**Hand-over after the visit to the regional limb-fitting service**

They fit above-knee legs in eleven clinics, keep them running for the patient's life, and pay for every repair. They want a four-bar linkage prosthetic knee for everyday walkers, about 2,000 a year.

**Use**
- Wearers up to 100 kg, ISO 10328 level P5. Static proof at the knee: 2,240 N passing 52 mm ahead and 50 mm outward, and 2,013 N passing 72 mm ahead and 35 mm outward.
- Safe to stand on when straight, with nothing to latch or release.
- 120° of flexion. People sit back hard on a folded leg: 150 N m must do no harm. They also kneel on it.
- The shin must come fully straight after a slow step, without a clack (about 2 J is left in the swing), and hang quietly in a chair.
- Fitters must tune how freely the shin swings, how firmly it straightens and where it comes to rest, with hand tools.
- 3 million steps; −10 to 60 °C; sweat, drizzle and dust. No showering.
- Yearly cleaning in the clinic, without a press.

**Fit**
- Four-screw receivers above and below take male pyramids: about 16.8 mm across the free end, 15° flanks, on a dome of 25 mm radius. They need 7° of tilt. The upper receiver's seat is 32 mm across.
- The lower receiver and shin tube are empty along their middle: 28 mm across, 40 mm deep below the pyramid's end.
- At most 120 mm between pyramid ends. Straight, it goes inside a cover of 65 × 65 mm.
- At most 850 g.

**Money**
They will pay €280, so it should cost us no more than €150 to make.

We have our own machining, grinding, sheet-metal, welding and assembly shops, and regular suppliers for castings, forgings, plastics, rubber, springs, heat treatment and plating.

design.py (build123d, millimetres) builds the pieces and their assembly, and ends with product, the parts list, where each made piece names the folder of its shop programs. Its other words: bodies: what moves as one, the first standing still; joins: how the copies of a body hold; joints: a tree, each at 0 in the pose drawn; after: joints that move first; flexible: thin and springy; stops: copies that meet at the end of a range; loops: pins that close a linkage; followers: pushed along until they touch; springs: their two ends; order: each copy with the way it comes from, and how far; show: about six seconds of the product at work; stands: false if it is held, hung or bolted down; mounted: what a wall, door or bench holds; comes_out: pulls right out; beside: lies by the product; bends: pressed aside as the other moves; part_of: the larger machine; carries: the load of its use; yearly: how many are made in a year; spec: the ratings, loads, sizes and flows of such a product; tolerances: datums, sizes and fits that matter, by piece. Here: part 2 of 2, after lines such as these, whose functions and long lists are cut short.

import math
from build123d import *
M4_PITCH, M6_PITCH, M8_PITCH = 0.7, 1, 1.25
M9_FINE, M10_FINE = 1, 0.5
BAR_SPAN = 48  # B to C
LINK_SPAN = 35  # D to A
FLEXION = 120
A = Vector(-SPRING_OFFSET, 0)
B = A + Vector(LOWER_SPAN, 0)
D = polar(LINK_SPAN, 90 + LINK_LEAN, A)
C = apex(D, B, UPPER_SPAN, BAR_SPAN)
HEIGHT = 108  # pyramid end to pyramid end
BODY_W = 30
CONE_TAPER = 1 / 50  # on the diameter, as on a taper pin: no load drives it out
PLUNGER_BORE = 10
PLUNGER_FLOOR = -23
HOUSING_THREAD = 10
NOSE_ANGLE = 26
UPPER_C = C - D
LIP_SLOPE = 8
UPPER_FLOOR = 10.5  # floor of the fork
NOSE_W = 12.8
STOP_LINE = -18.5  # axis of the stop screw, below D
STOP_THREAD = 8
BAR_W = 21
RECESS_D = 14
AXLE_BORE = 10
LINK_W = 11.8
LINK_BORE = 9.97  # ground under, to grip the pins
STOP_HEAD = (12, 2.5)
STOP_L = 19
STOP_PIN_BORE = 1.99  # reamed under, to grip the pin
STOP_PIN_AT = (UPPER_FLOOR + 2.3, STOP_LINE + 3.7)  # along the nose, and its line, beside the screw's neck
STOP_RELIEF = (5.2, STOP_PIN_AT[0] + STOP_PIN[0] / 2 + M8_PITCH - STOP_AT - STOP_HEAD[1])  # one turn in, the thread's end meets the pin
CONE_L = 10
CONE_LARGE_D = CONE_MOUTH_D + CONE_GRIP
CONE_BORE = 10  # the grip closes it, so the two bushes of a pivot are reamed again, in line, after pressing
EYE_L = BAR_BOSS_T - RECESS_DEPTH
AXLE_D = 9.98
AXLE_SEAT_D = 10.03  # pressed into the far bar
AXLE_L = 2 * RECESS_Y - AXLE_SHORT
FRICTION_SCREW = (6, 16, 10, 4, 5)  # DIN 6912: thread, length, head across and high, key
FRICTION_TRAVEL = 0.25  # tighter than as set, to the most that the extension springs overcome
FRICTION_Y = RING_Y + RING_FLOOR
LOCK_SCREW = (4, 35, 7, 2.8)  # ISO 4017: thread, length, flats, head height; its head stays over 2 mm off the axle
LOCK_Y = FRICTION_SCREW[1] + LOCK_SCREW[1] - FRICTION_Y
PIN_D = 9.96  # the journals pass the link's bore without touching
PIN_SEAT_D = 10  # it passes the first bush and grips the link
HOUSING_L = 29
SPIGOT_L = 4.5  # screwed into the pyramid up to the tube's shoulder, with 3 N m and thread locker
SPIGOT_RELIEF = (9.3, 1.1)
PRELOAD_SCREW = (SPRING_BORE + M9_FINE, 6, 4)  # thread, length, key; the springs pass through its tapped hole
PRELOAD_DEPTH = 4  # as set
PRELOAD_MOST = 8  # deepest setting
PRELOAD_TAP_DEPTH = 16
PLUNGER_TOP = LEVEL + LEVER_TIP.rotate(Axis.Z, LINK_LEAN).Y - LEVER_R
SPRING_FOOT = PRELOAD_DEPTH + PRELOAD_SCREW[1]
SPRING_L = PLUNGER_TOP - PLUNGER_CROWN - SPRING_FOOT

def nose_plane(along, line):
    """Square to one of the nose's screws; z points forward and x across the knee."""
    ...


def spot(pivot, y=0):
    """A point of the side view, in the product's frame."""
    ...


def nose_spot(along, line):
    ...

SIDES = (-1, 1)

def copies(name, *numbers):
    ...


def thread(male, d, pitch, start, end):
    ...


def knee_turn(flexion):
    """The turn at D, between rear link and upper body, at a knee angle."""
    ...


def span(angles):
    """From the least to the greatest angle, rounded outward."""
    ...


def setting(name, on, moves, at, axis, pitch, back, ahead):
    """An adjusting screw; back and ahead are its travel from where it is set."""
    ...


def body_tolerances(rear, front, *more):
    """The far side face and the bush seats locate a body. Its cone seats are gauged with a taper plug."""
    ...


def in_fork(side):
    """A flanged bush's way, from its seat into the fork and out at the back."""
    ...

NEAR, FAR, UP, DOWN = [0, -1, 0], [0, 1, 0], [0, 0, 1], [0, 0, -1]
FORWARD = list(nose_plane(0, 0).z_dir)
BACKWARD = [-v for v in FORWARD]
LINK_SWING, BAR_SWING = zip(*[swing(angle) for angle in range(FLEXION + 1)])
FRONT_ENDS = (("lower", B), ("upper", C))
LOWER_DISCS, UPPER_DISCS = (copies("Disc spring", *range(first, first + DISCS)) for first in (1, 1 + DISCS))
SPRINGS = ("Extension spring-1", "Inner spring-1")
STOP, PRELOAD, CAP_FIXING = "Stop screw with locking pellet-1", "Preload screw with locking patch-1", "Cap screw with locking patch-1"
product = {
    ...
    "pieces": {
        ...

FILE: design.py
        "Cone bush": {"folder": "cone_bush", "material": "phosphor bronze", "finish": "bronze"},
        "Pressure ring": {"folder": "pressure_ring", "material": "stainless steel 420", "finish": "stainless steel"},
        "Stop screw with locking pellet": {"folder": "stop_screw", "material": "stainless steel 420", "finish": "stainless steel",
                                          "threads": [thread(True, STOP_THREAD, M8_PITCH, (0, 0, STOP_L), (0, 0, STOP_HEAD[1] + STOP_RELIEF[1]))]},
        "Spring housing": {"folder": "spring_housing", "material": "brass C360", "finish": "brass",
                           "threads": [thread(False, PRELOAD_SCREW[0], M9_FINE, (0, 0, 0), (0, 0, PRELOAD_TAP_DEPTH)),
                                       thread(True, HOUSING_THREAD, M10_FINE, (0, 0, HOUSING_L + SPIGOT_L), (0, 0, HOUSING_L + SPIGOT_RELIEF[1]))]},
        "Plunger": {"folder": "plunger", "material": "phosphor bronze", "finish": "bronze"},
        "Extension spring": {"folder": "extension_spring", "material": "spring steel", "finish": "zinc-flake coated, light grey"},
        "Inner spring": {"folder": "inner_spring", "material": "spring steel", "finish": "zinc-flake coated, light grey"},
        "Locking pellet": {"bought": "nylon locking pellet 3.1 x 2.65", "material": "PA6", "finish": "white plastic", "grams": 0.02},
        "Stop pin": {"bought": "dowel pin ISO 8734 2 x 12, stainless", "material": "stainless steel 420", "finish": "stainless steel", "grams": 0.3},
        # The preload, friction and cap screws have a nylon patch on the thread (DIN 267-28), which is not drawn
        "Preload screw with locking patch": {"folder": "preload_screw", "material": "stainless steel 420", "finish": "stainless steel",
                                             "threads": [thread(True, PRELOAD_SCREW[0], M9_FINE, (0, 0, 0), (0, 0, -PRELOAD_SCREW[1]))]},
        "Friction screw": {"bought": "low head socket cap screw DIN 6912 M6x16, with locking patch", "material": "stainless steel A2-70", "finish": "stainless steel", "grams": 5,
                           "threads": [thread(True, FRICTION_SCREW[0], M6_PITCH, (0, 0, 0), (0, 0, -FRICTION_SCREW[1]))]},
        "Lock screw": {"bought": "ISO4017 M4x35", "finish": "stainless steel"},
        "Cap screw with locking patch": {"bought": "ISO4762 M4x8", "finish": "stainless steel"},
        "Disc spring": {"bought": "disc spring DIN 2093 B, 12.5 x 6.2 x 0.5, 293 N", "material": "spring steel 51CrV4", "finish": "zinc-flake coated, light grey",
                        "grams": 0.36, "flexible": True},
        "Rear bush": {"bought": "flanged composite bush 10 x 12 x 9, flange 18", "material": "mild steel strip with sintered bronze and PTFE lining",
                      "finish": "tin-plated steel", "grams": 3.39},
    },
    # Pressure rings and springs are captive but free to turn; each is listed with a neighbour
    "bodies": {
        "shin": ["Lower body-1"],
        "rear link": ["Rear link-1", "Bumper-1", *copies("Rear pin", 1, 2)],
        "thigh": ["Upper body-1", "Stop pin-1", "Knee cap-1", CAP_FIXING, *copies("Cone bush", 3, 4), *copies("Rear bush", 3, 4)],
        "front bars": [*copies("Front bar", 1, 2), *copies("Front axle", 1, 2), *LOWER_DISCS, *UPPER_DISCS],
        "lower friction screw": ["Friction screw-1", "Pressure ring-1"],
        "upper friction screw": ["Friction screw-2", "Pressure ring-2"],
        "lower lock screw": ["Lock screw-1"],
        "upper lock screw": ["Lock screw-2"],
        "plunger": ["Plunger-1", *SPRINGS],
        "stop screw": [STOP, "Locking pellet-1", "Stop buffer-1"],
        "preload screw": [PRELOAD],
    },
    "joins": [
        *[[f"{bush}-{n}", "Lower body-1" if n < 3 else "Upper body-1", "press"] for bush in ("Rear bush", "Cone bush") for n in (1, 2, 3, 4)],
        *[[f"Rear pin-{n}", "Rear link-1", "press"] for n in (1, 2)],
        *[[f"Front axle-{n}", "Front bar-2", "press"] for n in (1, 2)],
        ["Bumper-1", "Rear link-1", "press"],
        ["Stop buffer-1", STOP, "press"],
        ["Locking pellet-1", STOP, "press"],
        ["Stop pin-1", "Upper body-1", "press"],
    ],
    # Passive, with one degree of freedom: the wearer's hip bends it and the springs straighten it. It has no motor, cable or board.
    # "knee" is the turn at D, which is the flexion plus the rear link's swing; the other pivots follow it through the loop.
    "joints": [
        {"name": "lower rear", "type": "hinge", "on": "shin", "moves": "rear link", "at": spot(A), "axis": FAR, "range": span(LINK_SWING)},
        {"name": "knee", "type": "hinge", "on": "rear link", "moves": "thigh", "at": spot(D), "axis": NEAR, "range": [0, knee_turn(FLEXION)]},
        {"name": "lower front", "type": "hinge", "on": "shin", "moves": "front bars", "at": spot(B), "axis": FAR, "range": span(BAR_SWING)},
        # The plunger has no stops of its own: the lever holds it down and the springs hold it up
        {"name": "plunger", "type": "slide", "on": "shin", "moves": "plunger", "at": [0, 0, PLUNGER_TOP], "axis": UP, "range": [-12, 0]},
        {**setting("stop setting", "thigh", "stop screw", nose_spot(UPPER_FLOOR, STOP_LINE), BACKWARD, M8_PITCH, M8_PITCH, M8_PITCH), "after": {"knee": 6}},
        {**setting("spring setting", "shin", "preload screw", [0, 0, PRELOAD_DEPTH], UP, M9_FINE, PRELOAD_DEPTH + PRELOAD_SCREW[1], PRELOAD_MOST - PRELOAD_DEPTH),
         "comes_out": True},
        *[{**setting(f"{end} friction setting", "front bars", f"{end} friction screw", spot(pivot, -FRICTION_Y), FAR, M6_PITCH, FRICTION_SCREW[1], FRICTION_TRAVEL),
           "comes_out": True, "after": {f"{end} friction lock": -720}} for end, pivot in FRONT_ENDS],
        *[{**setting(f"{end} friction lock", "front bars", f"{end} lock screw", spot(pivot, LOCK_Y), NEAR, M4_PITCH, LOCK_SCREW[1], 0),
           "comes_out": True} for end, pivot in FRONT_ENDS],
    ],
    "loops": [{"between": ["front bars", "thigh"], "at": spot(C), "axis": FAR}],
    "followers": [{"joint": "plunger", "between": ["Plunger-1", "Rear link-1"], "toward": 1}],
    "bends": [[disc, f"Pressure ring-{n}"] for n, stack in ((1, LOWER_DISCS), (2, UPPER_DISCS)) for disc in stack],
    "springs": [{"copy": spring, "from": ["preload screw", [0, 0, SPRING_FOOT]], "to": ["plunger", [0, 0, SPRING_FOOT + SPRING_L]]} for spring in SPRINGS],
    "stops": [
        {"joint": "knee", "at": 0, "between": ["Stop buffer-1", "Bumper-1"]},
        {"joint": "knee", "at": knee_turn(FLEXION), "between": ["Upper body-1", "Rear link-1"]},
        {"joint": "stop setting", "at": -360, "between": [STOP, "Upper body-1"]},
        {"joint": "stop setting", "at": 360, "between": [STOP, "Stop pin-1"]},
    ],
    "order": [
        {"put": ["Lower body-1"]},
        {"put": ["Rear bush-1"], **in_fork(-1)},
        {"put": ["Rear bush-2"], **in_fork(1)},
        {"put": ["Cone bush-1"], "from": NEAR, "travel": 20},
        {"put": ["Cone bush-2"], "from": FAR, "travel": 20},  # then both are reamed in line
        {"put": ["Plunger-1"], "from": UP, "travel": 30},
        {"group": "link", "steps": [
            {"put": ["Rear link-1"]},
            {"put": ["Bumper-1"], "from": FORWARD, "travel": 15},
        ]},
        {"put": ["@link"], "from": UP, "travel": 30},
        {"put": ["Rear pin-1"], "from": NEAR, "travel": 35},
        {"group": "stop", "steps": [
            {"put": [STOP]},
            {"put": ["Locking pellet-1"], "from": FAR, "travel": 5},
            {"put": ["Stop buffer-1"], "from": BACKWARD, "travel": 8},
        ]},
        {"group": "head", "steps": [
            {"put": ["Upper body-1"]},
            {"put": ["Rear bush-3"], **in_fork(-1)},
            {"put": ["Rear bush-4"], **in_fork(1)},
            {"put": ["Cone bush-3"], "from": NEAR, "travel": 20},
            {"put": ["Cone bush-4"], "from": FAR, "travel": 20},  # then both are reamed in line
            {"put": ["@stop"], "from": BACKWARD, "travel": 25},
            {"put": ["Stop pin-1"], "from": NEAR, "travel": 25},
        ]},
        {"put": ["@head"], "from": FORWARD, "travel": 40},
        {"put": ["Rear pin-2"], "from": NEAR, "travel": 35},
        {"group": "far bar", "steps": [
            {"put": ["Front bar-2"]},
            {"put": copies("Front axle", 1, 2), "from": FAR, "travel": 55},  # with a spare bar over their ends, which keeps them parallel
        ]},
        {"put": ["@far bar"], "from": FAR, "travel": 48},
        {"put": ["Front bar-1"], "from": NEAR, "travel": 15},
        *[{"put": list(pair), "from": NEAR, "travel": 12} for pair in zip(LOWER_DISCS, UPPER_DISCS)],
        {"put": copies("Pressure ring", 1, 2), "from": NEAR, "travel": 12},
        {"put": copies("Friction screw", 1, 2), "from": NEAR, "travel": 30},
        {"put": copies("Lock screw", 1, 2), "from": FAR, "travel": 45},
        {"put": ["Spring housing-1"], "from": DOWN, "travel": 8},  # turned by a collet wrench
        *[{"put": [spring], "from": DOWN, "travel": 70} for spring in SPRINGS],
        {"put": [PRELOAD], "from": DOWN, "travel": 15},
        {"put": ["Knee cap-1"], "from": list(nose_plane(0, 0).z_dir.rotate(Axis.Y, NOSE_ANGLE + LIP_SLOPE)), "travel": 50},
        {"put": [CAP_FIXING], "from": FORWARD, "travel": 16},
        {"put": ["Wrench-1"], "from": [1, 0, 0], "travel": 20},
    ],
    "show": [
        {"move": {"knee": knee_turn(65)}, "seconds": 1},
        {"move": {"knee": 0}, "seconds": 1},
        {"move": {"knee": knee_turn(FLEXION)}, "seconds": 2},
        {"move": {"knee": 0}, "seconds": 2},
    ],
    "carries": [{"on": ["Upper body-1"], "newtons": 1000}],
    "tolerances": {
        "Lower body": body_tolerances(A, B, {"at": [0, 0, PLUNGER_FLOOR + 5], "d": PLUNGER_BORE, "size": "H7", "ra": 0.8}),
        "Upper body": body_tolerances(Vector(0, 0), UPPER_C, {
            "at": list(nose_plane(*STOP_PIN_AT).origin + Vector(0, NOSE_W / 2 - 1, 0)), "d": STOP_PIN_BORE, "size": "H7"}),
        "Front bar": {"general": "ISO 2768-mK", "datums": [[0, BAR_W / 2 - 1, 0], [-BAR_SPAN / 2, 0, 2]], "features": [
            *[{"at": [side * BAR_SPAN / 2, 0, 2], "d": AXLE_BORE, "size": "H6", "position": 0.02} for side in SIDES],
            *[{"at": [side * BAR_SPAN / 2, RECESS_D / 2 - 1, EYE_L], "place": 0.05} for side in SIDES]]},
        "Rear link": {"general": "ISO 2768-mK", "datums": [[0, -LINK_W / 2, LINK_SPAN / 2], [0, 0, 0]], "features": [
            *[{"at": [0, 0, z], "d": LINK_BORE, "size": "H6", "position": 0.05} for z in (0, LINK_SPAN)],
            {"at": [0, LINK_W / 2, LINK_SPAN / 2], "place": 0.04}]},
        "Rear pin": {"general": "ISO 2768-mK", "features": [
            {"at": [PIN_SEAT_D / 2, 0, 0], "size": "h5"}, *[{"at": [PIN_D / 2, 0, side * BODY_W / 3], "size": "js5", "ra": 0.4} for side in SIDES]]},
        "Front axle": {"general": "ISO 2768-mK", "features": [
            {"at": [AXLE_SEAT_D / 2, 0, EYE_L / 2], "size": "h5"}, {"at": [AXLE_D / 2, 0, AXLE_L / 2], "size": "h5", "ra": 0.4}]},
        # Gauged with a taper ring, from the flange
        "Cone bush": {"general": "ISO 2768-fK", "features": [
            {"at": [0, 0, CONE_L / 2], "d": CONE_LARGE_D - CONE_L / 2 * CONE_TAPER, "size": "js7"},
            {"at": [0, 0, CONE_L / 2], "d": CONE_BORE, "size": "H7", "ra": 0.8}]},
    },
    "spec": {
        "grams": 770,
        "size": [None, None, HEIGHT + HOUSING_L],
        "celsius": [-10, 60],
        # ISO 10328 proof loads for 100 kg, at heel strike and at toe-off; their slanted lines are taken upright at the knee's offsets
        "loads": [*[{"on": "Upper body-1", "newtons": newtons, "way": DOWN, "at": [ahead, -outward, HEIGHT + HOUSING_L]}
                    for newtons, ahead, outward in ((2240, 52, 50), (2013, 72, 35))],
                  {"joint": "knee", "newton_metres": 220}],  # at D, on the flexion stop: the wearer sits back with 150 N m
    },
}
